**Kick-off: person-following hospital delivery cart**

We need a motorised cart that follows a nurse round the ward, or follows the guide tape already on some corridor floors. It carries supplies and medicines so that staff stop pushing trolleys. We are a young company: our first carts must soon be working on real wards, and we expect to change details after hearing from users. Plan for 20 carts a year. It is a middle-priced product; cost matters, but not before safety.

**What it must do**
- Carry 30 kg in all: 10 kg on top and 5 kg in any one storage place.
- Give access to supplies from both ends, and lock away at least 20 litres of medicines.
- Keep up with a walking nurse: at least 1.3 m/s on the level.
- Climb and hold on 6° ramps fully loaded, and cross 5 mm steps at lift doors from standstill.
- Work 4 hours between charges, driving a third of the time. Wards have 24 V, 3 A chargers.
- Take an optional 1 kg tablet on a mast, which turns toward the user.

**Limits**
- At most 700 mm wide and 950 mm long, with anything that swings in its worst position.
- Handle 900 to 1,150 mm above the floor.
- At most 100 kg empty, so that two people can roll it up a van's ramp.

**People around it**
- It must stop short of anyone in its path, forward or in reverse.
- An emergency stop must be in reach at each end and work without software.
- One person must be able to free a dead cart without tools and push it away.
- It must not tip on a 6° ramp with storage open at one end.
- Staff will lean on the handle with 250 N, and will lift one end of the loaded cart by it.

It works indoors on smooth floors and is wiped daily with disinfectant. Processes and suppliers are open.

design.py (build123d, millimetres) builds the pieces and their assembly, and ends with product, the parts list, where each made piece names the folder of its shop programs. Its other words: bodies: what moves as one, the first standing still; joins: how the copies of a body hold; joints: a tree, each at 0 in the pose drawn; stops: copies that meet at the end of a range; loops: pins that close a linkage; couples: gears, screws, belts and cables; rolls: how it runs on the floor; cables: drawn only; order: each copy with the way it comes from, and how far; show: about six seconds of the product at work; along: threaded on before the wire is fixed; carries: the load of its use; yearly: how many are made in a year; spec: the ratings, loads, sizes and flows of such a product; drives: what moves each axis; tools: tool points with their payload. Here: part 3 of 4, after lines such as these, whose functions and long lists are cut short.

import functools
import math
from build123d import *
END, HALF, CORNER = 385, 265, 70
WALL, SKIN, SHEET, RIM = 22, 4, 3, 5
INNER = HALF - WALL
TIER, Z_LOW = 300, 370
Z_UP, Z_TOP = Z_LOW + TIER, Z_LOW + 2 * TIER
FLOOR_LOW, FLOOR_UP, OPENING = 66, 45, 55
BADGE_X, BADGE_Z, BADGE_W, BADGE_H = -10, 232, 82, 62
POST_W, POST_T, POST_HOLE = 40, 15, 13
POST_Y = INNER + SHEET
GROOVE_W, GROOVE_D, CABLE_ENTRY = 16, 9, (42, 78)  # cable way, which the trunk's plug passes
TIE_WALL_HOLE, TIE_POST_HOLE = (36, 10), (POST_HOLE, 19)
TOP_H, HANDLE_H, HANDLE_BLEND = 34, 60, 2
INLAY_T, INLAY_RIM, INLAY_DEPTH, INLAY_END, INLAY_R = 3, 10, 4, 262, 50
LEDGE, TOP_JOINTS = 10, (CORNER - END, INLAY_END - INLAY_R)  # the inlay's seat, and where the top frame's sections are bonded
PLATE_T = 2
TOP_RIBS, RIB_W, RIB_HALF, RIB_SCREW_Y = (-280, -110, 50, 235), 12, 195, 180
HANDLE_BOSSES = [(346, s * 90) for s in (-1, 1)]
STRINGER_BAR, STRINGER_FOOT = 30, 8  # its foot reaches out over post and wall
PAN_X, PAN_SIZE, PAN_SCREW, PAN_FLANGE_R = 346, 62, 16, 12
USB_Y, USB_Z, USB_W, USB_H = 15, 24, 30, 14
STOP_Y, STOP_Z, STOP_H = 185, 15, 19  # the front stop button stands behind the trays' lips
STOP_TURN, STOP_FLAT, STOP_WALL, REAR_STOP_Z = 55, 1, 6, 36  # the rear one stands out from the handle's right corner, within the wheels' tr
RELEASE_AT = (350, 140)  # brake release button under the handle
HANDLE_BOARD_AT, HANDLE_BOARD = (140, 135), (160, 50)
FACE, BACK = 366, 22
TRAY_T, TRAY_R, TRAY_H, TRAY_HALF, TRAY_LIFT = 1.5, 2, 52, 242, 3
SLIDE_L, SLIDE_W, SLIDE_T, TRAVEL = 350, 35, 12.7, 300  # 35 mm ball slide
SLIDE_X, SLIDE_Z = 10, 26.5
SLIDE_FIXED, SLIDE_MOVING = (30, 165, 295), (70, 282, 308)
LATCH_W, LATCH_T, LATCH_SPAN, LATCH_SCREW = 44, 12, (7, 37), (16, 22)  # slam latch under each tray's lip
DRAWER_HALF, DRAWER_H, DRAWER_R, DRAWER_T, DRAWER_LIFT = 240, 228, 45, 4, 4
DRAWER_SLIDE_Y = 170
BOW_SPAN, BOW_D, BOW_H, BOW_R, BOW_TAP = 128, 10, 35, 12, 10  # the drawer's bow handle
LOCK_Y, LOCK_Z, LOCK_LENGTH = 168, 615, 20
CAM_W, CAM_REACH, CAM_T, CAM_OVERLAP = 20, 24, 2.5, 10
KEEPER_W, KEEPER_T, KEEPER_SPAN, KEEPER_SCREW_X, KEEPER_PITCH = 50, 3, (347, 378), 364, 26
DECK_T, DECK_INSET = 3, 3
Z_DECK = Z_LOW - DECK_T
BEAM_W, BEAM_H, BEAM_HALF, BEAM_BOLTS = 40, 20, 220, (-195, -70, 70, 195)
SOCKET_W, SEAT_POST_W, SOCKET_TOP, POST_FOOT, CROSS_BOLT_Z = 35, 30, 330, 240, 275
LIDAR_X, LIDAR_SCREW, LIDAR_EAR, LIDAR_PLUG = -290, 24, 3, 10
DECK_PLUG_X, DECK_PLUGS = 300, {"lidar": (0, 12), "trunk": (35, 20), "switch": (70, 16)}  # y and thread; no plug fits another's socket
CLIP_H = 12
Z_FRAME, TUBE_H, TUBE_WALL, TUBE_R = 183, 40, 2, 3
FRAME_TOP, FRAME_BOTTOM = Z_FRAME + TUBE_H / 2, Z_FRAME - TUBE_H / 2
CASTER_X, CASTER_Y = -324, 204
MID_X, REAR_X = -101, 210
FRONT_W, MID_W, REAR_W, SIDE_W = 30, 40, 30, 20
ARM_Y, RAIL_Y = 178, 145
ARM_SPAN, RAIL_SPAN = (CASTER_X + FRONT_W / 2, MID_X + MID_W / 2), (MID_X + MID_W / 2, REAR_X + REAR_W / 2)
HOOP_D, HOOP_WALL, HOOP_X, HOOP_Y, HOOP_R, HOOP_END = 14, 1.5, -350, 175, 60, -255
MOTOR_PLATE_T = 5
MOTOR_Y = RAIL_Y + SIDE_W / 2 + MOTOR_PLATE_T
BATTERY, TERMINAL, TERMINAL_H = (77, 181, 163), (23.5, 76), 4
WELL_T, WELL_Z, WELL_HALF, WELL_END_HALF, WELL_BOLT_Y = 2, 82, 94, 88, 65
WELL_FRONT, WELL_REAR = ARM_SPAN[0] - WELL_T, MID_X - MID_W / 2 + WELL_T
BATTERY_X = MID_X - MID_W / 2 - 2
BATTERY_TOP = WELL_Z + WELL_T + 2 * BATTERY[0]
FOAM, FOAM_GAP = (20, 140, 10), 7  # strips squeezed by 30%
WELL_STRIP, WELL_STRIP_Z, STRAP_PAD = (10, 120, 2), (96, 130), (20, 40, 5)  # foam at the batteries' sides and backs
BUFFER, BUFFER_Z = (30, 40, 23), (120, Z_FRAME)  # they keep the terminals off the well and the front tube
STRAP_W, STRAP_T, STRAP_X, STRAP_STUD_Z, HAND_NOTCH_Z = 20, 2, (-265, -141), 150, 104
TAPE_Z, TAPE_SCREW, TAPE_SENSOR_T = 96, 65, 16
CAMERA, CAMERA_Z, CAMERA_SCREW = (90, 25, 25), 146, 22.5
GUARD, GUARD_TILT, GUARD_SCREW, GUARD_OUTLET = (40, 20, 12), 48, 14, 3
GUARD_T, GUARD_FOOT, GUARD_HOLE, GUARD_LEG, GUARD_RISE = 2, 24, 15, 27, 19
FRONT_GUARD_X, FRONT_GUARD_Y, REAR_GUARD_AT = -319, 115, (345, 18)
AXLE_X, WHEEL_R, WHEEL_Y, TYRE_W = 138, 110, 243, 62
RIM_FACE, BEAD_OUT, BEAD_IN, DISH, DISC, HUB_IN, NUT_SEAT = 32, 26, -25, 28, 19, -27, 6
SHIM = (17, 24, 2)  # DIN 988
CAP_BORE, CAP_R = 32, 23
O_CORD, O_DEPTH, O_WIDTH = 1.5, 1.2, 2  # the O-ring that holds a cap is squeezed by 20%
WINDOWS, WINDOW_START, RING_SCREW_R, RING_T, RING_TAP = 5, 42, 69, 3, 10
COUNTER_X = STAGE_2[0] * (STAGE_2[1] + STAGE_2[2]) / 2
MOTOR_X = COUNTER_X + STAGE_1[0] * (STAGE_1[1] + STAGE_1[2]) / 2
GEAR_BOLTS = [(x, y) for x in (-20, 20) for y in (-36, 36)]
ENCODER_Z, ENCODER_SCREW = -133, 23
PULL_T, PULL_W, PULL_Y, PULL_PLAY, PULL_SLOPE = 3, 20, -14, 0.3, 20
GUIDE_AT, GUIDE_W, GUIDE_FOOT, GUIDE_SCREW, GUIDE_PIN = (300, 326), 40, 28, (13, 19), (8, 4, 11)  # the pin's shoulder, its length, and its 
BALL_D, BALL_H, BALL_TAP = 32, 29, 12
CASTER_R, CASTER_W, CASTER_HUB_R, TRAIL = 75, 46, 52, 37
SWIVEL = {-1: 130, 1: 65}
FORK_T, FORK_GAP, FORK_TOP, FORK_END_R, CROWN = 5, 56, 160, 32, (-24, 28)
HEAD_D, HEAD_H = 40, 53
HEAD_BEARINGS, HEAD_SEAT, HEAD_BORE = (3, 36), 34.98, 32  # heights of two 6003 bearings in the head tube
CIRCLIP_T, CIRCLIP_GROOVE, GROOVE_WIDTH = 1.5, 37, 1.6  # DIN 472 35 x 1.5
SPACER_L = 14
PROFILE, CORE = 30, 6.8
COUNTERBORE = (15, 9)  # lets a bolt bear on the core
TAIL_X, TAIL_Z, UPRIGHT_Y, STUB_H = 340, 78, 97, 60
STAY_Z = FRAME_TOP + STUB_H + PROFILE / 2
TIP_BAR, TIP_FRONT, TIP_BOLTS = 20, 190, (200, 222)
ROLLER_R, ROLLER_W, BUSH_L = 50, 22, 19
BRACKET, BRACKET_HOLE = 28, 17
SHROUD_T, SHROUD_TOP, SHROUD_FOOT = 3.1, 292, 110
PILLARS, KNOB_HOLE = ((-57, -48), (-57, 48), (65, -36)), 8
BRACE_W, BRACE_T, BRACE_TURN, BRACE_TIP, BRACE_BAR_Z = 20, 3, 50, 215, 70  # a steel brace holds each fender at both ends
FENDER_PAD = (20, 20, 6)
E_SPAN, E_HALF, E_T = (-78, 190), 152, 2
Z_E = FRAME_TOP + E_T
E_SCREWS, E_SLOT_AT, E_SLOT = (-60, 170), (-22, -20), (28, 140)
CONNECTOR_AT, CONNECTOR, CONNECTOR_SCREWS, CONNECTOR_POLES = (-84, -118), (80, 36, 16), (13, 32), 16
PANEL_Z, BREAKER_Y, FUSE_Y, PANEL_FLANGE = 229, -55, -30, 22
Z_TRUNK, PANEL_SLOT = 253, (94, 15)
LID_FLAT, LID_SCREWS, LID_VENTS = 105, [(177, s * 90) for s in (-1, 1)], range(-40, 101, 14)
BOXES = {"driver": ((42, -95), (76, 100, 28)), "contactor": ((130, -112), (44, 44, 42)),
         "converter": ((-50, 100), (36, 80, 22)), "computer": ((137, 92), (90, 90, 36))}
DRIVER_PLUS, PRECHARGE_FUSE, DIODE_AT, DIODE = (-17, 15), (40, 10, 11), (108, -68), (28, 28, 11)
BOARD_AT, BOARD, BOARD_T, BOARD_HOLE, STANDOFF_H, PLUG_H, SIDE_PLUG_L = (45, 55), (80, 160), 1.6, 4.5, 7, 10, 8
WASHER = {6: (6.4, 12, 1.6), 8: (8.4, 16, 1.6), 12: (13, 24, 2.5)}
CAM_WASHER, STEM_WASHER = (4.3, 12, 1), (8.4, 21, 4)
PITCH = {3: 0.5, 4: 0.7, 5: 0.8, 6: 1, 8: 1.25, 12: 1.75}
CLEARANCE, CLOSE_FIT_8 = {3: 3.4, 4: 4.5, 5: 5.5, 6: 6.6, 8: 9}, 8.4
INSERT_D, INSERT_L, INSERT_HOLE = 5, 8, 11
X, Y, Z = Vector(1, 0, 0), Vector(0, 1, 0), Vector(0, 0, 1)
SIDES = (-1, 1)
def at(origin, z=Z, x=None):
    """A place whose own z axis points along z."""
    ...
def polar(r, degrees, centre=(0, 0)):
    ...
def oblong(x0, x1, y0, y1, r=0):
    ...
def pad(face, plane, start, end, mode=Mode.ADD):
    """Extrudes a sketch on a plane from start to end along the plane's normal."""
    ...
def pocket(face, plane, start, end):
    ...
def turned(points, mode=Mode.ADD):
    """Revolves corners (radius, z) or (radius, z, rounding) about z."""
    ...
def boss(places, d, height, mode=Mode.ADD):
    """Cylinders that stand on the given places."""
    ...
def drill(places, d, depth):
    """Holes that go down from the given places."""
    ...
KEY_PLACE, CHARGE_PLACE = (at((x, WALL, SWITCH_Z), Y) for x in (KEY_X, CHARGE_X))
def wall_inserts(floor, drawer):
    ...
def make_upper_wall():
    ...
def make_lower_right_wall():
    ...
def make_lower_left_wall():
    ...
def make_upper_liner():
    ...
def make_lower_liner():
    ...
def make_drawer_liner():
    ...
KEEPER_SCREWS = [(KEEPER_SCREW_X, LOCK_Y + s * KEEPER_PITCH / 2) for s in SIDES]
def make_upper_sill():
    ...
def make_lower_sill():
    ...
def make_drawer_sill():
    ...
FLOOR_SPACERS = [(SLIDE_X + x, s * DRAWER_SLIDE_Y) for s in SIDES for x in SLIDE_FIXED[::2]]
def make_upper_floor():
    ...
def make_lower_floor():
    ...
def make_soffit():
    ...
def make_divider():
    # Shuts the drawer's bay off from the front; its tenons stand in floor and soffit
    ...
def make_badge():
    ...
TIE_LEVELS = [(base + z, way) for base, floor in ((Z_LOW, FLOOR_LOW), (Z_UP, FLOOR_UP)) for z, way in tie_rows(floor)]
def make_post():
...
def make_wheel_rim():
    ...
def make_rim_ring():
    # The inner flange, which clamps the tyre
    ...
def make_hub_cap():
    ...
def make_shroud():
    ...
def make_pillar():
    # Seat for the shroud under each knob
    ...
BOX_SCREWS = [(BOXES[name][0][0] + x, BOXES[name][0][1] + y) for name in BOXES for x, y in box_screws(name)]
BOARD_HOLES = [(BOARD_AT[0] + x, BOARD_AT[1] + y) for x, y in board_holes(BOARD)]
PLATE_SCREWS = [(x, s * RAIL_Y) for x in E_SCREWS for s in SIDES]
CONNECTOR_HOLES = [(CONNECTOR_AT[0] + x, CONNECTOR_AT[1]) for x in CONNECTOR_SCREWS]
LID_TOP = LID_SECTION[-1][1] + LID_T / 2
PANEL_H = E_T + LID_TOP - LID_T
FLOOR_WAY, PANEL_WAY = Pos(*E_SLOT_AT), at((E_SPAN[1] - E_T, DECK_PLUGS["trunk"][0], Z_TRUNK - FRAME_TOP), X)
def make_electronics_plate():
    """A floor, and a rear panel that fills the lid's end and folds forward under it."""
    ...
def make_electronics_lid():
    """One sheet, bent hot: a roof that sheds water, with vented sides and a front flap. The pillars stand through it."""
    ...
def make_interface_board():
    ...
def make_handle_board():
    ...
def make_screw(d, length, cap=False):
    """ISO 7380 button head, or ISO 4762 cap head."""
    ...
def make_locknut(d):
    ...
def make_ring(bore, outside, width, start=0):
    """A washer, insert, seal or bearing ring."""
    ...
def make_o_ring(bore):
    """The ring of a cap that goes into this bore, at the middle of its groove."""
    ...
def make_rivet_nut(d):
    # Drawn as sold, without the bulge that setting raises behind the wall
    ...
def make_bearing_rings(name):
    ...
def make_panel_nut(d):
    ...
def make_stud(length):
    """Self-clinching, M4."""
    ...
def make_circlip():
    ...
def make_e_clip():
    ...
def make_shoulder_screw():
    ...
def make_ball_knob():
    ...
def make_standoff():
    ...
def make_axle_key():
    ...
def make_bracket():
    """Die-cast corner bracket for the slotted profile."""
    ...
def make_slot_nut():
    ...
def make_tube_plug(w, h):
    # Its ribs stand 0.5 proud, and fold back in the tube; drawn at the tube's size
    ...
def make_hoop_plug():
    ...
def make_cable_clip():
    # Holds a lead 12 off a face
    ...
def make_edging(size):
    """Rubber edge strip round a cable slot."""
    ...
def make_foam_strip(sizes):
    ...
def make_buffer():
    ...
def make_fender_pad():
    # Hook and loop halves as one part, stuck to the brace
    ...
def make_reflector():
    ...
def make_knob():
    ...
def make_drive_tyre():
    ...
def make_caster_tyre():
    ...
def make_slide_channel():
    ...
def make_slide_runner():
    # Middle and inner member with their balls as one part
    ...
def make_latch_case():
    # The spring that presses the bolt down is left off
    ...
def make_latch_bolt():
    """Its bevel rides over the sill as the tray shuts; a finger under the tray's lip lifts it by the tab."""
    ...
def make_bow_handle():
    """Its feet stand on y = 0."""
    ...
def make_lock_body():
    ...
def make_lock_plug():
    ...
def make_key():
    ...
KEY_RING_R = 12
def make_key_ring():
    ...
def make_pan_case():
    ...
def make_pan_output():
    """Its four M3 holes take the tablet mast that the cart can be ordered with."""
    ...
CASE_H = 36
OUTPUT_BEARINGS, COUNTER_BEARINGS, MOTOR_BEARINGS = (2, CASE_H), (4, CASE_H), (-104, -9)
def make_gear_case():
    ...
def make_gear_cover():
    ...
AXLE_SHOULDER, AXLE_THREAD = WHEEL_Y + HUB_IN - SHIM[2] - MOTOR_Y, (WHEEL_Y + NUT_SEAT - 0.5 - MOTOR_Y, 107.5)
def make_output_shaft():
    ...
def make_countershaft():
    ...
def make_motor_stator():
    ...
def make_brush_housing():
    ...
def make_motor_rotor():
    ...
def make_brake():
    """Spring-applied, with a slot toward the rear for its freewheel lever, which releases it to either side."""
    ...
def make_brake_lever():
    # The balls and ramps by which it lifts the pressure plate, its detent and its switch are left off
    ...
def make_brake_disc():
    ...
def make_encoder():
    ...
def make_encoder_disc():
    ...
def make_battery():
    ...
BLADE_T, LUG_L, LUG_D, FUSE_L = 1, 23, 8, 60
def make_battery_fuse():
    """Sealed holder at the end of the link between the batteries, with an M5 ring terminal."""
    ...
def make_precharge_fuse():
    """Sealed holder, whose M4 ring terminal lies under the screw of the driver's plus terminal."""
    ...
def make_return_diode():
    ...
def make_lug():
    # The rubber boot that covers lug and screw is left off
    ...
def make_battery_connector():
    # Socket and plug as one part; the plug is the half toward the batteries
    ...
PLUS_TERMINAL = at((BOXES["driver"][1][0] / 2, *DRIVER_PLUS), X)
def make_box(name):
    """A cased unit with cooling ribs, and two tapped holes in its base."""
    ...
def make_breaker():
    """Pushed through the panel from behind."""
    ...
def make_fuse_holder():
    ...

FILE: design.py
def make_key_switch():
    with BuildPart() as switch:
        turned([(0, -28), (8, -28), (8, 0), (10.5, 0), (9.5, 3), (0, 3)])
        pocket(oblong(-1, 1, -4, 4), Plane.XY, -8, 3)
    return switch.part


def make_charge_socket():
    with BuildPart() as socket:
        turned([(0, -26), (12, -26), (12, 0), (14.5, 0), (14.5, 2.5), (10, 2.5), (10, 1), (0, 1)])
        drill([(*polar(4.2, a), 1) for a in (0, 180, 270)], 2.6, 10)
    return socket.part


def make_deck_plug(name):
    r = DECK_PLUGS[name][1] / 2
    with BuildPart() as plug:
        turned([(0, -15), (r, -15), (r, 0), (r + 3, 0), (r + 3, 3), (r + 0.5, 3), (r + 0.5, 18), (5, 24), (0, 24)])
    return plug.part


def make_stop_button():
    with BuildPart() as button:
        turned([(0, -28), (8, -28), (8, 0), (11, 0), (11, 5), (7, 5), (7, 9), (14.5, 10), (14.5, STOP_H, 5), (0, STOP_H)])
    return button.part


def make_release_button():
    """Its face lies below its bezel, so a hand that grips the handle doesn't press it."""
    with BuildPart() as button:
        turned([(0, -24), (8, -24), (8, 0), (9.5, 0), (9, 2), (6.5, 2), (6.5, 1), (0, 1)])
    return button.part


def make_follow_button():
    with BuildPart() as button:
        turned([(0, -12), (6, -12), (6, 0), (8, 0), (8, 3), (5.5, 3), (5.5, 6, 1.5), (0, 6)])
    return button.part


def make_usb_socket():
    # Its two spring tabs, which snap in behind the wall, are left off
    with BuildPart() as socket:
        pad(oblong(-USB_W / 2, USB_W / 2, -USB_H / 2, USB_H / 2, 4), Plane.XY, -12, 0)
        pad(oblong(-USB_W / 2 - 3, USB_W / 2 + 3, -USB_H / 2 - 3, USB_H / 2 + 3, 4), Plane.XY, 0, 2)
        pocket(oblong(-12, 12, -1, 5, 2), Plane.XY, -8, 2)
    return socket.part


def make_lidar():
    """Hangs by two ears, with its plug through the deck."""
    with BuildPart() as lidar:
        pad(oblong(-19, 19, -19, 19, 5), Plane.XY, 0, 18)
        pad(oblong(-LIDAR_SCREW - 4, LIDAR_SCREW + 4, -4, 4, 4), Plane.XY, 0, LIDAR_EAR)
        pad(oblong(LIDAR_PLUG - 2.5, LIDAR_PLUG + 2.5, -4, 4, 1), Plane.XY, -8, 0)
        turned([(0, 18), (17.5, 18), (17.5, 33.5, 2), (0, 33.5)])
        drill([(a * LIDAR_SCREW, 0, LIDAR_EAR) for a in SIDES], CLEARANCE[3], LIDAR_EAR)
    return lidar.part


def make_depth_camera():
    wide, high, deep = CAMERA
    with BuildPart() as camera:
        pad(oblong(-wide / 2, wide / 2, -high / 2, high / 2, 7), Plane.XY, 0, deep)
        pocket(oblong(3 - wide / 2, wide / 2 - 3, 3 - high / 2, high / 2 - 3, 4), Plane.XY, deep - 0.5, deep)
        drill([at((s * CAMERA_SCREW, 0, 0), -Z) for s in SIDES], 3, 6)
    return camera.part


def make_guard_sensor():
    wide, high, deep = GUARD
    with BuildPart() as sensor:
        pad(oblong(-wide / 2, wide / 2, -high / 2, high / 2, 2), Plane.XY, 0, deep)
        pocket(oblong(-9, 9, -5, 5, 2), Plane.XY, deep - 0.5, deep)
        boss([at((wide / 2, 0, deep / 2), X)], 7, GUARD_OUTLET)
        drill([at((s * GUARD_SCREW, 0, 0), -Z) for s in SIDES], 3, 6)
    return sensor.part


def make_tape_sensor():
    with BuildPart() as sensor:
        pad(oblong(-80, 80, -17, 17, 3), Plane.XY, 0, TAPE_SENSOR_T)
        drill([(s * TAPE_SCREW, 0, TAPE_SENSOR_T) for s in SIDES], 4.5, TAPE_SENSOR_T)
    return sensor.part


# ---------------------------------------------------------------- Places. Copy 1 of a pair is the left one, at -y

TRAYS = {"upper front tray": (-1, Z_UP + FLOOR_UP), "lower front tray": (-1, Z_LOW + FLOOR_LOW), "rear tray": (1, Z_UP + FLOOR_UP)}
DRIVES = [drive_place(s) for s in SIDES]
COUNTERS = [d * Pos(COUNTER_X, 0) for d in DRIVES]
MOTORS = [d * Pos(MOTOR_X, 0) for d in DRIVES]
WHEELS = [d * Pos(0, 0, WHEEL_Y - MOTOR_Y) for d in DRIVES]
CASTERS = [Pos(CASTER_X, s * CASTER_Y) * Rot(0, 0, SWIVEL[s]) for s in SIDES]
CASTER_AXLES = [c * at((TRAIL, 0, CASTER_R), Y * s) for c, s in zip(CASTERS, SIDES)]
TAIL_AXLES = [at((TAIL_X, s * (MOTOR_Y + TIP_BAR), TAIL_Z), Y * s) for s in SIDES]
BRACKETS = [b for s in SIDES for b in (*[at((TAIL_X, s * UPRIGHT_Y + a * PROFILE / 2, TAIL_Z + PROFILE / 2), Z, Y * a) for a in SIDES],
                                       at((TAIL_X - PROFILE / 2, s * UPRIGHT_Y, STAY_Z - PROFILE / 2), -Z, -X))]
SLIDES = [at((end * SLIDE_X, s * INNER, z + SLIDE_Z), Y * -s, X * end) for end, z in TRAYS.values() for s in SIDES]
SLIDES += [at((SLIDE_X, s * DRAWER_SLIDE_Y, Z_LOW + FLOOR_LOW)) for s in SIDES]
WALLS = [(s, base, floor, base == Z_LOW) for base, floor in ((Z_LOW, FLOOR_LOW), (Z_UP, FLOOR_UP)) for s in SIDES]
LOCK = at((FACE, LOCK_Y, LOCK_Z), X)
KEY_RING = Vector(FACE + 22, LOCK_Y, LOCK_Z - 1.3 - KEY_RING_R)
PAN = Pos(PAN_X, 0, Z_TOP + PLATE_T)
LATCHES = [Rot(0, 0, 90 - 90 * end) * Pos(FACE, 0, z) for end, z in TRAYS.values()]
BREAKER, FUSE_HOLDER = (at((E_SPAN[1], y, PANEL_Z), X) for y in (BREAKER_Y, FUSE_Y))
KEY_SWITCH, CHARGE_SOCKET = (Pos(0, INNER, Z_LOW) * place for place in (KEY_PLACE, CHARGE_PLACE))
STOPS, BUTTON, RELEASE = [Pos(0, 0, Z_TOP) * place for place in (FRONT_STOP, REAR_STOP)], Pos(0, 0, Z_TOP) * BUTTON_PLACE, at((*RELEASE_AT, Z_TOP), -Z)
DECK_SOCKETS = {name: at((DECK_PLUG_X, y, Z_DECK), -Z) for name, (y, _) in DECK_PLUGS.items()}
BOARD_POSTS = [(x, y, Z_E) for x, y in BOARD_HOLES] + [(x, y, Z_TOP + PLATE_T) for x, y in HANDLE_BOARD_HOLES]
Z_UNDER_FLOOR = Z_LOW + FLOOR_LOW - SHEET - CLIP_H
BRACES = [Pos(AXLE_X, s * MOTOR_Y, WHEEL_R) * Rot(0, 0, 90 - 90 * s) for s in SIDES]
FENDER_PADS = [b * Rot(0, a * BRACE_TURN, 0) * Pos(0, BRACE_TIP - MOTOR_Y - FENDER_PAD[1] / 2, BRACE_R) for b in BRACES for a in SIDES]
# The lower battery is turned over, so that both poles lie on the left and the link on the right
BATTERIES = [at((BATTERY_X, 0, WELL_Z + WELL_T + (k + 0.5) * BATTERY[0]), -X, way) for k, way in enumerate((-Z, Z))]
MINUS, LINK_LOW, LINK_HIGH, PLUS = TERMINALS = [at((b * Pos(TERMINAL[0], s * TERMINAL[1], BATTERY[2] + TERMINAL_H)).position, -X, way)
                                                for b, s, way in zip([BATTERIES[0]] * 2 + [BATTERIES[1]] * 2, (1, -1) * 2, (Z, Z, -Z, -Y))]
FOAMS, BUFFERS = [at((x, 0, Z_STRAP), -Z) for x in STRAP_X], [at((ARM_SPAN[0], 0, z), X, Z) for z in BUFFER_Z]
WELL_STRIPS = [at((BATTERY_X - BATTERY[2] / 2, s * (WELL_HALF - WELL_T), WELL_STRIP_Z[0]), Y * -s, Z) for s in SIDES] + [at((WELL_REAR - WELL_T, 0, z), -X, Z) for z in (WELL_STRIP_Z[1], Z_FRAME)]
STRAP_PADS = [at((x, s * WELL_HALF, BATTERY_TOP - BATTERY[0] / 2), Y * -s) for x in STRAP_X for s in SIDES]
CAMERA_LEAD_Y = (125, ARM_Y - SIDE_W / 2 - CLIP_H)
CLIPS = {"Stub-2": [at((REAR_X, DECK_PLUGS["switch"][0] + CLIP_H, Z_TRUNK), -Y)],
         "Front tube-1": [at((CASTER_X, WELL_END_HALF + 12, FRAME_BOTTOM), -Z, Y)],
         "Caster arm-2": [at((x, CAMERA_LEAD_Y[1] + CLIP_H, Z_FRAME), -Y) for x in (-255, -200)],
         "Lower floor-1": [at((x, DECK_PLUGS[name][0], Z_UNDER_FLOOR + CLIP_H), -Z) for name, xs in (("trunk", (60, 250)), ("lidar", (-180, 60, 250))) for x in xs]}
HEAD_CAPS = [Pos(CASTER_X, s * CASTER_Y, FRAME_BOTTOM + HEAD_H) for s in SIDES]
HUB_CAPS = [w * Pos(0, 0, DISH) for w in WHEELS]
CAM_FACE = LOCK_LENGTH + 0.2 + CAM_T
GUARD_BRACKETS = [*[Pos(FRONT_GUARD_X, s * FRONT_GUARD_Y, Z_TOP + PLATE_T) for s in SIDES], at((*REAR_GUARD_AT, Z_DECK), -Z)]
GUARDS = [*[b * GUARD_SEAT for b in GUARD_BRACKETS[:2]], GUARD_BRACKETS[2] * GUARD_SEAT * at((0, 0, -GUARD_T), -Z, -X)]
TIE_PLACE, GUIDE_PLACE = at((lever_pin(0)[0], -LEVER_Y, lever_pin(0)[1]), Y), at((GUIDE_AT[0], GUIDE_Y, GUIDE_AT[1]), Y)
DRIVER_TERMINAL = Pos(*BOXES["driver"][0], Z_E) * PLUS_TERMINAL


def liner_place(side, end, z):
    return at((0, side * (INNER + SHEET * (side == end)), z), Y * -end, X * end)


def behind(place, depth):
    return place * at((0, 0, -depth), -Z)


if __name__ == "__main__":
    def each(piece, places):
        return [place * piece for place in places]

    inner_608, outer_608 = make_bearing_rings("608")
    inner_6003, outer_6003 = make_bearing_rings("6003")
    inner_6904, outer_6904 = make_bearing_rings("6904")
    insert = make_ring(4, INSERT_D, INSERT_L, -INSERT_L)
    stem_seats = [c * Pos(0, 0, FRAME_BOTTOM + z) for c in CASTERS for z in HEAD_BEARINGS]
    sleeve_seats = [c * Pos(0, 0, FRAME_BOTTOM + HEAD_BEARINGS[1] - SLEEVE_L) for c in CASTERS]
    hub_seats = [a * Pos(0, 0, z) for a in CASTER_AXLES for z in (-SPACER_L, SPACER_L / 2)]
    output_seats = [d * Pos(0, 0, z) for d in DRIVES for z in OUTPUT_BEARINGS]
    counter_seats = [c * Pos(0, 0, z) for c in COUNTERS for z in COUNTER_BEARINGS]
    motor_seats = [m * Pos(0, 0, z) for m in MOTORS for z in MOTOR_BEARINGS]
    strap_studs, sensor_studs = ([Pos(0, 0, WELL_Z) * p * Pos(0, 0, -WELL_T) for p in studs] for studs in (STRAP_STUDS, SENSOR_STUDS))
    both_ends = [Rot(0, 0, 180), Location()]
    assembly = Compound(children=[
        at((MID_X, 0, Z_FRAME), Z, Y) * make_middle_tube(),  # Middle tube-1
        at((CASTER_X, 0, Z_FRAME), Z, Y) * make_front_tube(),  # Front tube-1
        at((REAR_X, 0, Z_FRAME), Z, Y) * make_rear_tube(),  # Rear tube-1
        *each(make_caster_arm(), [Pos(ARM_SPAN[0], s * ARM_Y, Z_FRAME) for s in SIDES]),  # Caster arm
        *each(make_rail(), [Pos(RAIL_SPAN[0], s * RAIL_Y, Z_FRAME) for s in SIDES]),  # Rail
        *each(make_head_tube(), [Pos(CASTER_X, s * CASTER_Y, FRAME_BOTTOM) for s in SIDES]),  # Head tube

        *each(make_motor_plate(), [at((AXLE_X, y, WHEEL_R), -Y) for y in (MOTOR_PLATE_T - MOTOR_Y, MOTOR_Y)]),  # Motor plate
        Pos(HOOP_X, 0, FRAME_TOP + HOOP_D / 2) * make_nose_hoop(),  # Nose hoop-1
        *each(make_fender_brace(), BRACES),  # Fender brace
        *each(make_fender_pad(), FENDER_PADS),  # Fender pad
        at((MID_X, 0, FRAME_TOP), Y, Z) * make_post_socket(),  # Post socket-1
        *each(make_rivet_nut(4), [Pos(x, y, FRAME_TOP) for x, y in PLATE_SCREWS]),  # Plate rivet nut
        *each(make_rivet_nut(6), [at((x, y, FRAME_BOTTOM), -Z) for x, y in WELL_BOLTS]),  # Well rivet nut
        *each(make_tube_plug(SIDE_W, TUBE_H), [Pos(x, s * y, Z_FRAME) for x, y in ((ARM_SPAN[1], ARM_Y), (RAIL_SPAN[1], RAIL_Y)) for s in SIDES]),  # Tube plug
        *each(make_hoop_plug(), [at((HOOP_END, s * HOOP_Y, FRAME_TOP + HOOP_D / 2), X) for s in SIDES]),  # Hoop plug
        *each(make_reflector(), [at((ARM_SPAN[1] - 52, s * (ARM_Y + SIDE_W / 2), Z_FRAME), Y * s) for s in SIDES]),  # Reflector

        *each(make_left_fork_half(), CASTERS),  # Left fork half
        *each(make_right_fork_half(), CASTERS),  # Right fork half
        *each(make_stem(), [c * Pos(0, 0, FORK_TOP) for c in CASTERS]),  # Stem
        *each(inner_6003, stem_seats),  # Stem bearing inner
        *each(outer_6003, stem_seats),  # Stem bearing outer
        *each(make_stem_sleeve(), sleeve_seats),  # Stem sleeve
        *each(make_head_sleeve(), sleeve_seats),  # Head sleeve
        *each(make_circlip(), [c * Pos(0, 0, FRAME_BOTTOM + HEAD_BEARINGS[0] - CIRCLIP_T) for c in CASTERS]),  # Circlip
        *each(make_ring(*STEM_WASHER), [c * Pos(0, 0, FRAME_BOTTOM + HEAD_SHOULDER) for c in CASTERS]),  # Stem washer
        *each(make_screw(8, 16), [c * Pos(0, 0, FRAME_BOTTOM + HEAD_SHOULDER + STEM_WASHER[2]) for c in CASTERS]),  # Stem screw
        *each(make_head_cap(), HEAD_CAPS),  # Head cap
        *each(make_o_ring(HEAD_BORE), [p * Pos(0, 0, -1.5 * O_WIDTH) for p in HEAD_CAPS]),  # Head O-ring
        *each(make_caster_hub(), CASTER_AXLES),  # Caster hub
        *each(make_caster_tyre(), CASTER_AXLES),  # Caster tyre
        *each(inner_608, hub_seats),  # Hub bearing inner
        *each(outer_608, hub_seats),  # Hub bearing outer
        *each(make_axle_spacer(), [a * Pos(0, 0, z) for a in CASTER_AXLES for z in (-FORK_GAP / 2, -SPACER_L / 2, SPACER_L)]),  # Axle spacer
        *each(make_screw(8, 80), [behind(a, FORK_GAP / 2 + FORK_T) for a in CASTER_AXLES]),  # Caster axle
        *each(make_locknut(8), [a * Pos(0, 0, FORK_GAP / 2 + FORK_T) for a in CASTER_AXLES]),  # Caster nut

        *each(make_gear_case(), DRIVES),  # Gear case
        *each(make_gear_cover(), DRIVES),  # Gear cover
        *each(make_output_shaft(), DRIVES),  # Output shaft
        *each(inner_6904, output_seats),  # Output bearing inner
        *each(outer_6904, output_seats),  # Output bearing outer
        *each(make_ring(20, 32, 6, CASE_H + 10), DRIVES),  # Shaft seal
        *each(make_countershaft(), COUNTERS),  # Countershaft
        *each(inner_608, counter_seats),  # Counter bearing inner
        *each(outer_608, counter_seats),  # Counter bearing outer
        *each(make_motor_stator(), MOTORS),  # Motor stator
        *each(make_brush_housing(), MOTORS),  # Brush housing
        *each(make_motor_rotor(), MOTORS),  # Motor rotor
        *each(inner_608, motor_seats),  # Rotor bearing inner
        *each(outer_608, motor_seats),  # Rotor bearing outer
        *each(make_brake(), MOTORS),  # Brake
        *each(make_brake_lever(), MOTORS),  # Brake lever
        *each(make_brake_disc(), MOTORS),  # Brake disc
        *each(make_encoder(), [m * Pos(0, 0, ENCODER_Z) for m in MOTORS]),  # Encoder
        *each(make_encoder_disc(), [m * Pos(0, 0, ENCODER_Z) for m in MOTORS]),  # Encoder disc
        *each(make_screw(3, 8), [m * at((0, s * ENCODER_SCREW, ENCODER_Z - 3), -Z) for m in MOTORS for s in SIDES]),  # Encoder screw
        *each(make_screw(6, 14, True), [d * at((x, y, -MOTOR_PLATE_T), -Z) for d in DRIVES for x, y in GEAR_BOLTS]),  # Gearbox bolt
        TIE_PLACE * make_lever_tie(),  # Lever tie-1
        *each(make_screw(5, 10), [TIE_PLACE * p * Pos(0, 0, LEVER_T) for p in LEVER_TIE_ENDS]),  # Lever screw
        TIE_PLACE * Pos(0, 0, CLIP_GROOVE[0]) * make_e_clip(),  # Link clip-1
        PULL * make_pull_link(),  # Pull link-1
        PULL * KNOB_SEAT * make_ball_knob(),  # Freewheel knob-1
        behind(PULL * KNOB_SEAT, PULL_T) * make_screw(8, 12),  # Knob screw-1
        Pos(GUIDE_AT[0], GUIDE_Y, Z_DECK) * make_link_guide(),  # Link guide-1
        *each(make_screw(4, 6), [at((x, y, Z_DECK - PULL_T), -Z) for x, y in GUIDE_SCREWS]),  # Guide screw
        GUIDE_PLACE * make_shoulder_screw(),  # Guide pin-1
        behind(GUIDE_PLACE, PULL_T) * make_locknut(6),  # Guide nut-1

        *each(make_ring(*SHIM, AXLE_SHOULDER), DRIVES),  # Axle shim
        *each(make_axle_key(), DRIVES),  # Axle key
        *each(make_wheel_rim(), WHEELS),  # Wheel rim
        *each(make_drive_tyre(), WHEELS),  # Drive tyre
        *each(make_rim_ring(), [w * Pos(0, 0, BEAD_IN - RING_T) for w in WHEELS]),  # Rim ring
        *each(make_screw(4, 10), [w * at((x, y, BEAD_IN - RING_T), -Z) for w in WHEELS for x, y in RING_SCREWS]),  # Rim screw
        *each(make_ring(*WASHER[12]), [w * Pos(0, 0, NUT_SEAT) for w in WHEELS]),  # Axle washer
        *each(make_locknut(12), [w * Pos(0, 0, NUT_SEAT + WASHER[12][2]) for w in WHEELS]),  # Axle nut
        *each(make_hub_cap(), HUB_CAPS),  # Hub cap
        *each(make_o_ring(CAP_BORE), [p * Pos(0, 0, -1.5 * O_WIDTH) for p in HUB_CAPS]),  # Hub O-ring

        at((TAIL_X, -MOTOR_Y, TAIL_Z), -Z, Y) * make_cross_bar(),  # Cross bar-1
        *each(make_upright(), [at((TAIL_X, s * UPRIGHT_Y, TAIL_Z + PROFILE / 2), X, Z) for s in SIDES]),  # Upright
        *each(make_stay(), [Pos(REAR_X - PROFILE / 2, s * UPRIGHT_Y, STAY_Z) for s in SIDES]),  # Stay
        *each(make_stub(), [at((REAR_X, s * UPRIGHT_Y, FRAME_TOP), X, Z) for s in SIDES]),  # Stub
        *each(make_bracket(), BRACKETS),  # Corner bracket
        *each(make_slot_nut(), [b * p for b in BRACKETS for p in (at((BRACKET_HOLE, 0, 0)), at((0, 0, BRACKET_HOLE), X, Z))]),  # Slot nut
        *each(make_screw(6, 12), [b * p for b in BRACKETS for p in (at((BRACKET_HOLE, 0, 4)), at((4, 0, BRACKET_HOLE), X))]),  # Bracket screw
        *each(make_screw(8, 35), [at((x, s * UPRIGHT_Y, z + way * (PROFILE / 2 - COUNTERBORE[1])), Z * way) for x, z, way in ((TAIL_X, TAIL_Z, -1), (REAR_X, STAY_Z, 1)) for s in SIDES]),  # Profile bolt
        *each(make_screw(8, 20), [at((REAR_X, s * UPRIGHT_Y, FRAME_TOP - TUBE_WALL), -Z) for s in SIDES]),  # Stub bolt
        *each(make_cable_clip(), [p for places in CLIPS.values() for p in places]),  # Cable clip
        *each(make_anti_tip_arm(), [at((TIP_FRONT, s * (MOTOR_Y + TIP_BAR / 2), TAIL_Z), Y) for s in SIDES]),  # Anti-tip arm
        *each(make_screw(6, 35), [at((x, s * (MOTOR_Y + TIP_BAR), TAIL_Z), Y * s) for s in SIDES for x in TIP_BOLTS]),  # Arm bolt
        *each(make_locknut(6), [at((x, s * (MOTOR_Y - MOTOR_PLATE_T), TAIL_Z), Y * -s) for s in SIDES for x in TIP_BOLTS]),  # Arm nut
        *each(make_roller_bush(), TAIL_AXLES),  # Roller bush
        *each(make_roller(), [a * Pos(0, 0, 1.75) for a in TAIL_AXLES]),  # Roller
        *each(make_ring(*WASHER[8]), [a * Pos(0, 0, BUSH_L) for a in TAIL_AXLES]),  # Roller washer
        *each(make_screw(8, 55), [a * Pos(0, 0, BUSH_L + WASHER[8][2]) for a in TAIL_AXLES]),  # Roller bolt

        Pos(0, 0, WELL_Z) * make_battery_well(),  # Battery well-1
        *each(make_stud(12), strap_studs),  # Strap stud
        *each(make_stud(25), sensor_studs),  # Sensor stud
        *each(make_foam_strip(FOAM), FOAMS),  # Foam strip
        *each(make_foam_strip(WELL_STRIP), WELL_STRIPS),  # Well strip
        *each(make_foam_strip(STRAP_PAD), STRAP_PADS),  # Strap pad
        *each(make_buffer(), BUFFERS),  # Battery buffer
        *each(make_battery(), BATTERIES),  # Battery
        *each(make_battery_strap(), [Pos(x, 0, Z_STRAP) for x in STRAP_X]),  # Battery strap
        *each(make_locknut(4), [p * Pos(0, 0, WELL_T + STRAP_T) for p in strap_studs]),  # Strap nut
        LINK_HIGH * make_battery_fuse(),  # Battery fuse-1
        *each(make_lug(), [MINUS, LINK_LOW, PLUS]),  # Battery lug
        *each(make_screw(5, 10), [p * Pos(0, 0, BLADE_T) for p in TERMINALS]),  # Terminal screw
        at((WELL_REAR, 0, TAPE_Z), X) * make_tape_sensor(),  # Tape sensor-1
        *each(make_locknut(4), [p * Pos(0, 0, WELL_T + TAPE_SENSOR_T) for p in sensor_studs]),  # Sensor nut
        at((WELL_FRONT, 0, CAMERA_Z), -X) * make_depth_camera(),  # Depth camera-1
        *each(make_screw(3, 6), [Pos(0, 0, WELL_Z) * p for p in CAMERA_SCREWS]),  # Camera screw
        *each(make_screw(6, 16), [at((x, y, FRAME_BOTTOM - WELL_T), -Z) for x, y in WELL_BOLTS]),  # Well bolt

        Pos(0, 0, FRAME_TOP) * make_electronics_plate(),  # Electronics plate-1
        Pos(0, 0, FRAME_TOP) * FLOOR_WAY * make_edging(E_SLOT),  # Slot edging-1
        Pos(0, 0, FRAME_TOP) * PANEL_WAY * make_edging(PANEL_SLOT),  # Panel edging-1
        Pos(*CONNECTOR_AT, Z_E) * make_battery_connector(),  # Battery connector-1
        *each(make_screw(3, 25), [Pos(x, y, Z_E + CONNECTOR[2]) for x, y in CONNECTOR_HOLES]),  # Connector screw
        *each(make_locknut(3), [at((x, y, FRAME_TOP), -Z) for x, y in CONNECTOR_HOLES]),  # Connector nut
        Pos(*BOXES["driver"][0], Z_E) * make_box("driver"),  # Motor driver-1
        Pos(*BOXES["contactor"][0], Z_E) * make_box("contactor"),  # Contactor-1
        Pos(*BOXES["converter"][0], Z_E) * make_box("converter"),  # Converter-1
        Pos(*BOXES["computer"][0], Z_E) * make_box("computer"),  # Computer-1
        *each(make_screw(4, 8), [at((x, y, FRAME_TOP), -Z) for x, y in BOX_SCREWS]),  # Unit screw
        DRIVER_TERMINAL * make_precharge_fuse(),  # Precharge fuse-1
        DRIVER_TERMINAL * Pos(0, 0, BLADE_T) * make_screw(4, 6),  # Driver screw-1
        Pos(*DIODE_AT, Z_E) * make_return_diode(),  # Return diode-1
        Pos(*DIODE_AT, Z_E + DIODE[2]) * make_screw(4, 20),  # Diode screw-1
        at((*DIODE_AT, FRAME_TOP), -Z) * make_locknut(4),  # Diode nut-1
        Pos(*BOARD_AT, Z_E + STANDOFF_H) * make_interface_board(),  # Interface board-1
        Pos(*HANDLE_BOARD_AT, Z_TOP + PLATE_T + STANDOFF_H) * make_handle_board(),  # Handle board-1
        *each(make_standoff(), [Pos(*p) for p in BOARD_POSTS]),  # Standoff
        *each(make_screw(3, 5), [behind(Pos(*p), E_T) for p in BOARD_POSTS]),  # Standoff screw
        *each(make_screw(3, 5), [Pos(x, y, z + STANDOFF_H + BOARD_T) for x, y, z in BOARD_POSTS]),  # Board screw
        BREAKER * make_breaker(),  # Breaker-1
        FUSE_HOLDER * make_fuse_holder(),  # Fuse holder-1
        KEY_SWITCH * make_key_switch(),  # Key switch-1
        CHARGE_SOCKET * make_charge_socket(),  # Charge socket-1
        *each(make_panel_nut(12), [BREAKER, behind(BUTTON, RIM), behind(FUSE_HOLDER, E_T), behind(DECK_SOCKETS["lidar"], DECK_T)]),  # Panel nut 12
        *each(make_panel_nut(16), [behind(KEY_SWITCH, SKIN), *map(behind, STOPS, (RIM, STOP_WALL)), behind(RELEASE, PLATE_T), behind(DECK_SOCKETS["switch"], DECK_T)]),  # Panel nut 16
        behind(DECK_SOCKETS["trunk"], DECK_T) * make_panel_nut(20),  # Panel nut 20-1
        behind(CHARGE_SOCKET, SKIN) * make_panel_nut(24),  # Panel nut 24-1
        *each(make_pillar(), [Pos(x, y, Z_E) for x, y in PILLARS]),  # Pillar
        *each(make_screw(6, 12), [at((x, y, FRAME_TOP), -Z) for x, y in PILLARS]),  # Pillar screw
        *each(make_screw(4, 10), [Pos(x, y, Z_E) for x, y in PLATE_SCREWS]),  # Plate screw
        Pos(0, 0, Z_E) * make_electronics_lid(),  # Electronics lid-1
        *each(make_rivet_nut(4), [Pos(x, y, FRAME_TOP + PANEL_H) for x, y in LID_SCREWS]),  # Lid rivet nut
        *each(make_screw(4, 10), [Pos(x, y, Z_E + LID_TOP) for x, y in LID_SCREWS]),  # Lid screw
        make_shroud(),  # Shroud-1
        *each(make_knob(), [Pos(x, y, SHROUD_TOP) for x, y in PILLARS]),  # Shroud knob

        at((MID_X, 0, POST_FOOT), Y, Z) * make_seat_post(),  # Seat post-1
        at((MID_X, 0, Z_DECK - BEAM_H / 2), Z, Y) * make_post_beam(),  # Post beam-1
        *each(make_tube_plug(BEAM_W, BEAM_H), [at((MID_X, s * BEAM_HALF, Z_DECK - BEAM_H / 2), Z, Y * s) for s in SIDES]),  # Beam plug
        at((MID_X, -SOCKET_W / 2, CROSS_BOLT_Z), -Y) * make_screw(8, 50, True),  # Cross bolt-1
        at((MID_X, SOCKET_W / 2, CROSS_BOLT_Z), Y) * make_locknut(8),  # Cross nut-1
        Pos(0, 0, Z_DECK) * make_deck(),  # Deck-1
        *each(make_screw(6, 16), [at((MID_X, y, Z_DECK - TUBE_WALL), -Z) for y in BEAM_BOLTS]),  # Beam bolt
        *each(make_locknut(6), [Pos(MID_X, y, Z_LOW) for y in BEAM_BOLTS]),  # Beam nut
        *each(make_screw(8, 20), [Pos(TAIL_X, s * UPRIGHT_Y, Z_LOW) for s in SIDES]),  # Deck bolt
        at((LIDAR_X, 0, Z_DECK), -Z) * make_lidar(),  # Lidar-1
        *each(make_screw(3, 6), [at((x, y, Z_DECK - LIDAR_EAR), -Z) for x, y in LIDAR_SCREWS]),  # Lidar screw
        DECK_SOCKETS["lidar"] * make_deck_plug("lidar"),  # Lidar connector-1
        DECK_SOCKETS["trunk"] * make_deck_plug("trunk"),  # Trunk connector-1
        DECK_SOCKETS["switch"] * make_deck_plug("switch"),  # Switch connector-1
        *each(make_floor_spacer(), [Pos(x, y, Z_LOW) for x, y in FLOOR_SPACERS]),  # Floor spacer
        *each(make_screw(4, 10), [at((x, y, Z_DECK), -Z) for x, y in FLOOR_SPACERS + WALL_SCREWS]),  # Deck screw
        *each(make_post(), [turn * Pos(0, POST_Y, Z_LOW) for turn in both_ends]),  # Post
        *each(make_screw(5, 16), [at((x, y, Z_DECK), -Z) for x, y in POST_SCREWS]),  # Post screw
        Pos(0, 0, Z_LOW) * make_cross_tie(),  # Cross tie-1
        *each(make_screw(5, 16), [Pos(0, 0, Z_LOW) * p * Pos(0, 0, POST_T - GROOVE_D) for p in CROSS_TIE_HOLES]),  # Cross tie screw

        Pos(0, -INNER, Z_LOW) * make_lower_left_wall(),  # Lower left wall-1
        Pos(0, INNER, Z_LOW) * make_lower_right_wall(),  # Lower right wall-1
        *each(make_upper_wall(), [turn * Pos(0, INNER, Z_UP) for turn in both_ends]),  # Upper wall
        *each(insert, [at((x, s * POST_Y, base + z), Y * -s) for s, base, floor, drawer in WALLS for x, z in wall_inserts(floor, drawer)]),  # Wall insert
        *each(insert, [at((x, y, Z_LOW), -Z) for x, y in WALL_SCREWS]),  # Foot insert
        *each(make_lower_liner(), [liner_place(s, -1, Z_LOW) for s in SIDES]),  # Lower liner
        *each(make_drawer_liner(), [liner_place(s, 1, Z_LOW) for s in SIDES]),  # Drawer liner
        *each(make_upper_liner(), [liner_place(s, end, Z_UP) for s in SIDES for end in SIDES]),  # Upper liner
        *each(make_badge(), [at((BADGE_X, s * HALF, Z_UP + BADGE_Z), Y * s, X * -s) for s in SIDES]),  # Badge
        both_ends[0] * Pos(0, 0, Z_LOW) * make_lower_sill(),  # Lower sill-1
        Pos(0, 0, Z_LOW) * make_drawer_sill(),  # Drawer sill-1
        *each(make_upper_sill(), [turn * Pos(0, 0, Z_UP) for turn in both_ends]),  # Upper sill
        Pos(0, 0, Z_LOW + FLOOR_LOW - SHEET) * make_lower_floor(),  # Lower floor-1
        Pos(0, 0, Z_UP + FLOOR_UP - SHEET) * make_upper_floor(),  # Upper floor-1
        Pos(0, 0, Z_UP) * make_soffit(),  # Soffit-1
        at((-SHEET / 2, 0, Z_LOW + FLOOR_LOW), X) * make_divider(),  # Divider-1
        *each(make_tie_plate(), [at((0, s * POST_Y, z), Y * -s, X * (s * way)) for z, way in TIE_LEVELS for s in SIDES]),  # Tie plate
        *each(make_screw(4, 10), [at((a * x, s * INNER, z + way * up), Y * -s) for z, way in TIE_LEVELS for s in SIDES for x, up in (TIE_WALL_HOLE, TIE_POST_HOLE) for a in SIDES]),  # Tie screw
        Pos(KEEPER_SPAN[0], LOCK_Y, Z_UP) * make_keeper(),  # Keeper-1
        *each(insert, [at((x, y, Z_UP + SHEET), -Z) for x, y in KEEPER_SCREWS]),  # Keeper insert
        *each(make_screw(4, 12), [at((x, y, Z_UP - KEEPER_T), -Z) for x, y in KEEPER_SCREWS]),  # Keeper screw

        *each(make_slide_channel(), SLIDES),  # Slide channel
        *each(make_slide_runner(), SLIDES),  # Slide runner
        *each(make_screw(4, 12), [p * Pos(x, 0, 1.2) for k, p in enumerate(SLIDES) for x in SLIDE_FIXED[::1 if k < 6 else 2]]),  # Slide screw
        *each(make_tray(), [both_ends[end > 0] * Pos(0, 0, z + TRAY_LIFT) for end, z in TRAYS.values()]),  # Tray
        *each(make_screw(4, 6), [p * Pos(x, 0, SLIDE_T + TRAY_T) for p in SLIDES[:6] for x in SLIDE_MOVING]),  # Tray screw
        *each(make_latch_case(), LATCHES),  # Latch case
        *each(make_latch_bolt(), LATCHES),  # Latch bolt
        *each(make_screw(4, 8), [p * at((-TRAY_T, s * LATCH_SCREW[0], LATCH_SCREW[1]), -X) for p in LATCHES for s in SIDES]),  # Latch screw
        Pos(0, 0, Z_DRAWER) * make_drawer_shell(),  # Drawer shell-1
        Pos(0, 0, Z_DRAWER_FLOOR) * make_drawer_floor(),  # Drawer floor-1
        at((BACK, 0, Z_DRAWER_FLOOR + DRAWER_T), X) * make_drawer_back(),  # Drawer back-1
        at((FACE, 0, LOCK_Z), -Z, Y) * make_bow_handle(),  # Bow handle-1
        *each(make_screw(4, 10), [at((FACE - DRAWER_T, s * BOW_SPAN / 2, LOCK_Z), -X) for s in SIDES]),  # Bow screw
        *each(make_screw(4, 8), [p * Pos(x, 0, SLIDE_T + DRAWER_T) for p in SLIDES[6:] for x in SLIDE_MOVING]),  # Drawer screw
        LOCK * make_lock_body(),  # Lock body-1
        LOCK * make_lock_plug(),  # Lock plug-1
        behind(LOCK, DRAWER_T) * make_panel_nut(19),  # Panel nut 19-1
        LOCK * Pos(0, 0, -CAM_FACE) * make_lock_cam(),  # Lock cam-1
        behind(LOCK, CAM_FACE) * make_ring(*CAM_WASHER),  # Cam washer-1
        behind(LOCK, CAM_FACE + CAM_WASHER[2]) * make_screw(4, 8),  # Cam screw-1
        *each(make_key(), [LOCK, at(KEY_RING - Z * (KEY_RING_R + 1.3 + 22), Z, Y)]),  # Key
        at(KEY_RING, X) * make_key_ring(),  # Key ring-1

        Pos(0, 0, Z_TOP) * make_top_plate(),  # Top plate-1
        Pos(0, 0, Z_TOP + PLATE_T) * make_left_stringer(),  # Left stringer-1
        Pos(0, 0, Z_TOP + PLATE_T) * make_right_stringer(),  # Right stringer-1
        *each(make_screw(4, 10), [at((x, y, Z_TOP), -Z) for x, y in STRINGER_SCREWS]),  # Stringer screw
        *each(make_screw(5, 20), [Pos(x, y, Z_TOP + PLATE_T + STRINGER_FOOT) for x, y in POST_SCREWS]),  # Stringer bolt
        *each(make_guard_bracket(), GUARD_BRACKETS),  # Guard bracket
        *each(make_guard_sensor(), GUARDS),  # Guard sensor

        *each(make_screw(3, 6), [behind(g * Pos(s * GUARD_SCREW, 0), GUARD_T) for g in GUARDS for s in SIDES]),  # Guard screw
        *each(make_screw(3, 10), [at((x, y, Z_TOP), -Z) for x, y in FRONT_GUARD_SCREWS]),  # Front guard screw
        *each(make_locknut(3), [Pos(x, y, Z_TOP + PLATE_T + GUARD_T) for x, y in FRONT_GUARD_SCREWS]),  # Front guard nut
        *each(make_screw(3, 5), [at((x, y, Z_DECK - GUARD_T), -Z) for x, y in REAR_GUARD_SCREWS]),  # Rear guard screw
        Pos(0, 0, Z_TOP) * make_top_front(),  # Top front-1
        *each(make_top_rail(), [Pos(sum(TOP_JOINTS), 0, Z_TOP) * both_ends[0], Pos(0, 0, Z_TOP)]),  # Top rail
        Pos(0, 0, Z_TOP) * make_top_rear(),  # Top rear-1
        *each(make_top_rib(), [Pos(x, 0, Z_TOP + PLATE_T) for x in TOP_RIBS]),  # Top rib
        Pos(0, 0, Z_TOP) * make_handle(),  # Handle-1
        *each(insert, [at((x, y, Z_TOP + PLATE_T), -Z) for x, y in TOP_SCREWS]),  # Top insert
        *each(insert, [Pos(0, 0, Z_TOP) * p for p in HANDLE_SEATS]),  # Handle insert
        *each(make_screw(4, 8), [at((x, y, Z_TOP), -Z) for x, y in TOP_SCREWS + HANDLE_BOSSES]),  # Top screw
        *each(make_screw(4, 35), [at((x, y, Z_TOP), -Z) for x, y in HANDLE_SCREWS]),  # Handle screw
        PAN * make_pan_case(),  # Pan module-1
        PAN * make_pan_output(),  # Pan output-1
        *each(make_screw(3, 8), [PAN * at((x, y, -PLATE_T), -Z) for x, y in PAN_SCREWS]),  # Pan screw
        *each(make_stop_button(), STOPS),  # Stop button
        RELEASE * make_release_button(),  # Release button-1
        BUTTON * make_follow_button(),  # Follow button-1
        at((END, USB_Y, Z_TOP + USB_Z), X) * make_usb_socket(),  # USB socket-1
        Pos(0, 0, Z_TOP + TOP_H - INLAY_DEPTH) * make_inlay(),  # Inlay-1
        Pos(*HOLDERS["large"], Z_TOP + TOP_H - INLAY_DEPTH + INLAY_T) * make_large_holder(),  # Large holder-1
        Pos(*HOLDERS["small"], Z_TOP + TOP_H - INLAY_DEPTH + INLAY_T) * make_small_holder(),  # Small holder-1
        Pos(*HOLDERS["stepped"], Z_TOP + TOP_H - INLAY_DEPTH + INLAY_T) * make_stepped_holder(),  # Stepped holder-1
    ])


# ---------------------------------------------------------------- Product

WHITE, MINT, TEAL, BLACK, SILVER = "#ecece8 paint", "#8fbfb8 paint", "#2a9fb0 plastic", "black paint", "#b9bcbf paint"
STEEL, ALU, ALU_SHEET, ALU_PROFILE, TURNING_STEEL = "mild steel S235", "aluminium 6061-T6", "aluminium 5052-H32", "aluminium 6063-T6", "free-cutting steel 11SMnPb30"
STEM_STEEL, LID_ABS = "structural steel S355", "ABS V0"
GEARMOTOR = "brushed wheelchair motor 24 V 150 W, geared 24.75:1, with spring-applied 2 Nm brake, two-way freewheel lever and lever switch"
LATCH = "slam latch 44 x 30 with finger tab and 6 N spring"
SLIDE = "telescopic ball slide 35 x 350 with end stops and 20 N hold-in detent"
CAM_LOCK = "cam lock 19 mm with two keys on a ring"
PAN_MODULE = "servo motor module 12 V 0.3 Nm with driver and encoder"
ENCODER = "incremental encoder 5 V, 128 lines, with push-on disc"
HANDS = ("left", "right")

MADE = [
    (STEEL, BLACK, ["Middle tube", "Front tube", "Rear tube", "Caster arm", "Rail", "Head tube", "Motor plate", "Nose hoop", "Battery well", "Post socket",
                    "Left fork half", "Right fork half", "Fender brace", "Battery strap", "Seat post", "Post beam"]),
    (STEM_STEEL, BLACK, ["Stem"]),
    (STEEL, WHITE, ["Deck"]),
    (STEEL, "zinc steel", ["Keeper", "Lock cam", "Pull link", "Link guide"]),
    (TURNING_STEEL, "zinc steel", ["Stem sleeve", "Head sleeve", "Axle spacer", "Roller bush", "Lever tie"]),
    ("acetal (POM)", "black plastic", ["Head cap", "Roller"]),
    ("acetal (POM)", "#9a9da2 plastic", ["Caster hub"]),
    (ALU, SILVER, ["Wheel rim"]),
    (ALU, "aluminium", ["Pillar", "Floor spacer", "Post", "Cross tie", "Left stringer", "Right stringer"]),
    (ALU_PROFILE, BLACK, ["Anti-tip arm", "Cross bar", "Upright", "Stay", "Stub"]),
    (ALU_SHEET, SILVER, ["Rim ring"]),
    (ALU_SHEET, BLACK, ["Electronics plate", "Guard bracket"]),
    (ALU_SHEET, WHITE, ["Tie plate"]),
    (ALU, WHITE, ["Top plate"]),
    (ALU_SHEET, MINT, ["Tray"]),
    ("ABS", SILVER, ["Hub cap"]),
    ("ABS", WHITE, ["Shroud", "Lower left wall", "Lower right wall", "Upper wall", "Lower liner", "Drawer liner", "Upper liner", "Badge", "Lower sill", "Drawer sill", "Upper sill",
                    "Lower floor", "Upper floor", "Soffit", "Divider", "Top front", "Top rail", "Top rear", "Handle"]),
    ("ABS", "white plastic", ["Top rib"]),
    (LID_ABS, "black plastic", ["Electronics lid"]),
    ("ABS", MINT, ["Drawer shell", "Drawer floor", "Drawer back", "Inlay"]),
    ("PETG", TEAL, ["Large holder", "Small holder", "Stepped holder"]),
    ("FR4", "green", ["Interface board", "Handle board"]),
]
STANDARD = {
    "BEARING 6003": ["Stem bearing inner", "Stem bearing outer"], "BEARING 608": ["Hub bearing inner", "Hub bearing outer"],
    "ORING 29.5x1.5": ["Head O-ring", "Hub O-ring"],
    "ISO7040 M12": ["Axle nut"], "ISO7040 M8": ["Caster nut", "Cross nut"], "ISO7040 M6": ["Arm nut", "Beam nut", "Guide nut"], "DIN6799 8": ["Link clip"],
    "ISO10511 M4": ["Strap nut", "Sensor nut", "Diode nut"], "ISO10511 M3": ["Connector nut", "Front guard nut"], "ISO7089 M12": ["Axle washer"], "ISO7089 M8": ["Roller washer"],
    "INSERT M4x8": ["Wall insert", "Foot insert", "Keeper insert", "Top insert", "Handle insert"], "STUD M4x12": ["Strap stud"], "STUD M4x25": ["Sensor stud"],
    "ISO4762 M6x14": ["Gearbox bolt"], "ISO4762 M8x50": ["Cross bolt"],
    "ISO7380 M3x5": ["Standoff screw", "Board screw", "Rear guard screw"], "ISO7380 M3x6": ["Lidar screw", "Camera screw", "Guard screw"], "ISO7380 M3x8": ["Encoder screw", "Pan screw"],
    "ISO7380 M3x10": ["Front guard screw"], "ISO7380 M3x25": ["Connector screw"],
    "ISO7380 M4x6": ["Tray screw", "Guide screw", "Driver screw"], "ISO7380 M4x8": ["Unit screw", "Drawer screw", "Top screw", "Cam screw", "Latch screw"],
    "ISO7380 M4x10": ["Rim screw", "Plate screw", "Lid screw", "Deck screw", "Tie screw", "Stringer screw", "Bow screw"], "ISO7380 M4x12": ["Keeper screw", "Slide screw"],
    "ISO7380 M4x20": ["Diode screw"], "ISO7380 M4x35": ["Handle screw"],
    "ISO7380 M5x10": ["Terminal screw", "Lever screw"], "ISO7380 M5x16": ["Post screw", "Cross tie screw"], "ISO7380 M5x20": ["Stringer bolt"],
    "ISO7380 M6x12": ["Bracket screw", "Pillar screw"], "ISO7380 M6x16": ["Beam bolt", "Well bolt"], "ISO7380 M6x35": ["Arm bolt"],
    "ISO7380 M8x12": ["Knob screw"], "ISO7380 M8x16": ["Stem screw"], "ISO7380 M8x20": ["Deck bolt", "Stub bolt"], "ISO7380 M8x35": ["Profile bolt"],
    "ISO7380 M8x55": ["Roller bolt"], "ISO7380 M8x80": ["Caster axle"],
}
BRIGHT = {"Caster axle": {"finish": "zinc steel"}, "Roller bolt": {"finish": "zinc steel"}}


def bought(name, material, finish, grams, threads=()):
    return {"bought": name, "material": material, "finish": finish, "grams": grams, **({"threads": list(threads)} if threads else {})}


def thread(male, d, start, end, spots=((0, 0),), pitch=None):
    return [{"male": male, "d": d, "pitch": pitch or PITCH[d], "from": [x, y, start], "to": [x, y, end]} for x, y in spots]


UNITS = {
    "Gear case": bought(GEARMOTOR, "aluminium", "#3a3c40 paint", 560, thread(False, 6, 0, 11, GEAR_BOLTS)),
    "Gear cover": bought(GEARMOTOR, "aluminium", "#3a3c40 paint", 230),
    "Output shaft": bought(GEARMOTOR, "steel", "steel", 690, thread(True, 12, *AXLE_THREAD)),
    "Output bearing inner": bought(GEARMOTOR, "steel", "steel", 14),
    "Output bearing outer": bought(GEARMOTOR, "steel", "steel", 23),
    "Shaft seal": bought(GEARMOTOR, "rubber NBR", "black rubber", 6),
    "Countershaft": bought(GEARMOTOR, "steel", "steel", 170),
    "Counter bearing inner": bought(GEARMOTOR, "steel", "steel", 4),
    "Counter bearing outer": bought(GEARMOTOR, "steel", "steel", 8),
    "Motor stator": bought(GEARMOTOR, "steel", BLACK, 1250),
    "Brush housing": bought(GEARMOTOR, "aluminium", "aluminium", 200),
    "Motor rotor": bought(GEARMOTOR, "steel", "copper", 860),
    "Rotor bearing inner": bought(GEARMOTOR, "steel", "steel", 4),
    "Rotor bearing outer": bought(GEARMOTOR, "steel", "steel", 8),
    "Brake": bought(GEARMOTOR, "steel", "zinc steel", 440, thread(False, 3, ENCODER_Z, ENCODER_Z + 8, [(0, s * ENCODER_SCREW) for s in SIDES])),
    "Brake lever": bought(GEARMOTOR, "steel", "zinc steel", 40),
    "Brake disc": bought(GEARMOTOR, "steel", "blackened steel", 35),
    "Encoder": bought(ENCODER, "PC", "black plastic", 18),
    "Encoder disc": bought(ENCODER, "PC", "grey plastic", 2),
    "Axle key": bought("parallel key DIN 6885 A 5 x 5 x 25", "steel", "steel", 5),
    "Axle shim": bought("shim ring DIN 988 17 x 24 x 2", "steel", "steel", 3.5),
    "Stem washer": bought("heavy washer DIN 7349 8.4 x 21 x 4", "steel", "zinc steel", 9),
    "Cam washer": bought("large washer ISO 7093 4.3 x 12 x 1", "steel", "zinc steel", 0.8),
    "Drive tyre": bought("flat-free polyurethane tyre 220 x 62", "rubber", "black rubber", 750),
    "Caster tyre": bought("solid polyurethane tyre 150 x 46", "rubber", "black rubber", 330),
    "Tube plug": bought("ribbed plug for box tube 40 x 20", "HDPE", "black plastic", 5),
    "Beam plug": bought("ribbed plug for box tube 40 x 20", "HDPE", "black plastic", 5),
    "Hoop plug": bought("soft plug for round tube 14", "TPE", "black plastic", 1),
    "Cable clip": bought("self-adhesive cable clip 20 x 20", "PA6", "black plastic", 2),
    "Slot edging": bought("rubber edge strip for 2 mm sheet", "rubber EPDM", "black rubber", 7),
    "Panel edging": bought("rubber edge strip for 2 mm sheet", "rubber EPDM", "black rubber", 4),
    "Battery buffer": bought("self-adhesive rubber buffer 40 x 30 x 23", "rubber EPDM", "black rubber", 26),
    "Fender pad": bought("self-adhesive hook-and-loop pad 20 x 20, 6 thick when closed", "fabric", "black", 1),
    "Foam strip": bought("self-adhesive EPDM foam strip 20 x 10", "foam", "black rubber", 4),
    "Well strip": bought("self-adhesive EPDM foam strip 10 x 2", "foam", "black rubber", 0.4),
    "Strap pad": bought("self-adhesive EPDM foam strip 20 x 5", "foam", "black rubber", 0.6),
    "Reflector": bought("self-adhesive reflector 48 x 12", "acrylic", "#d8dcdc plastic", 2),
    "Corner bracket": bought("die-cast corner bracket 28 x 28 for slot 8 profile", "aluminium", BLACK, 20),
    "Slot nut": bought("slot nut M6 for slot 8 profile", "steel", "zinc steel", 7, thread(False, 6, -0.5, -8)),
    "Shroud knob": bought("star knob 36 with M6 x 14 stud", "PA6", "black plastic", 18, thread(True, 6, 0, -14)),
    "Freewheel knob": bought("ball knob DIN 319 32 with M8 bush", "bakelite", "red plastic", 24, thread(False, 8, 0, BALL_TAP)),
    "Guide pin": bought("shoulder screw 8 x 4 with M6 x 11 thread", "steel", "blackened steel", 9, thread(True, 6, 0, -GUIDE_PIN[2])),
    "Circlip": bought("internal circlip DIN 472 35 x 1.5", "spring steel", "blackened steel", 3.5) | {"flexible": True},
    **{f"{name} rivet nut": bought(f"rivet nut M{d}, knurled, with flush head", "steel", "zinc steel", grams, thread(False, d, 0, -RIVET_NUT[d][1]))
       for name, d, grams in (("Plate", 4, 1), ("Lid", 4, 1), ("Well", 6, 4))},
    "Standoff": bought("hexagon spacer M3 x 7, tapped through", "brass", "brass", 1, thread(False, 3, 0, STANDOFF_H)),
    "Slide channel": bought(SLIDE, "steel", "zinc steel", 150),
    "Slide runner": bought(SLIDE, "steel", "zinc steel", 190, thread(False, 4, SLIDE_T, SLIDE_T - 4, [(x, 0) for x in SLIDE_MOVING])),
    "Latch case": bought(LATCH, "zinc", "black paint", 45) | {"threads": [{"male": False, "d": 4, "pitch": PITCH[4], "from": [0, s * LATCH_SCREW[0], LATCH_SCREW[1]],
                                                                           "to": [9, s * LATCH_SCREW[0], LATCH_SCREW[1]]} for s in SIDES]},
    "Latch bolt": bought(LATCH, "acetal (POM)", "grey plastic", 6),
    "Bow handle": bought("bow handle 10 mm round, 128 between its M4 holes, 35 high", "aluminium", SILVER, 37,
                         [{"male": False, "d": 4, "pitch": PITCH[4], "from": [s * BOW_SPAN / 2, 0, 0], "to": [s * BOW_SPAN / 2, BOW_TAP, 0]} for s in SIDES]),
    "Lock body": bought(CAM_LOCK, "zinc", "chrome", 22, thread(True, 19, 0, -LOCK_LENGTH, pitch=1)),
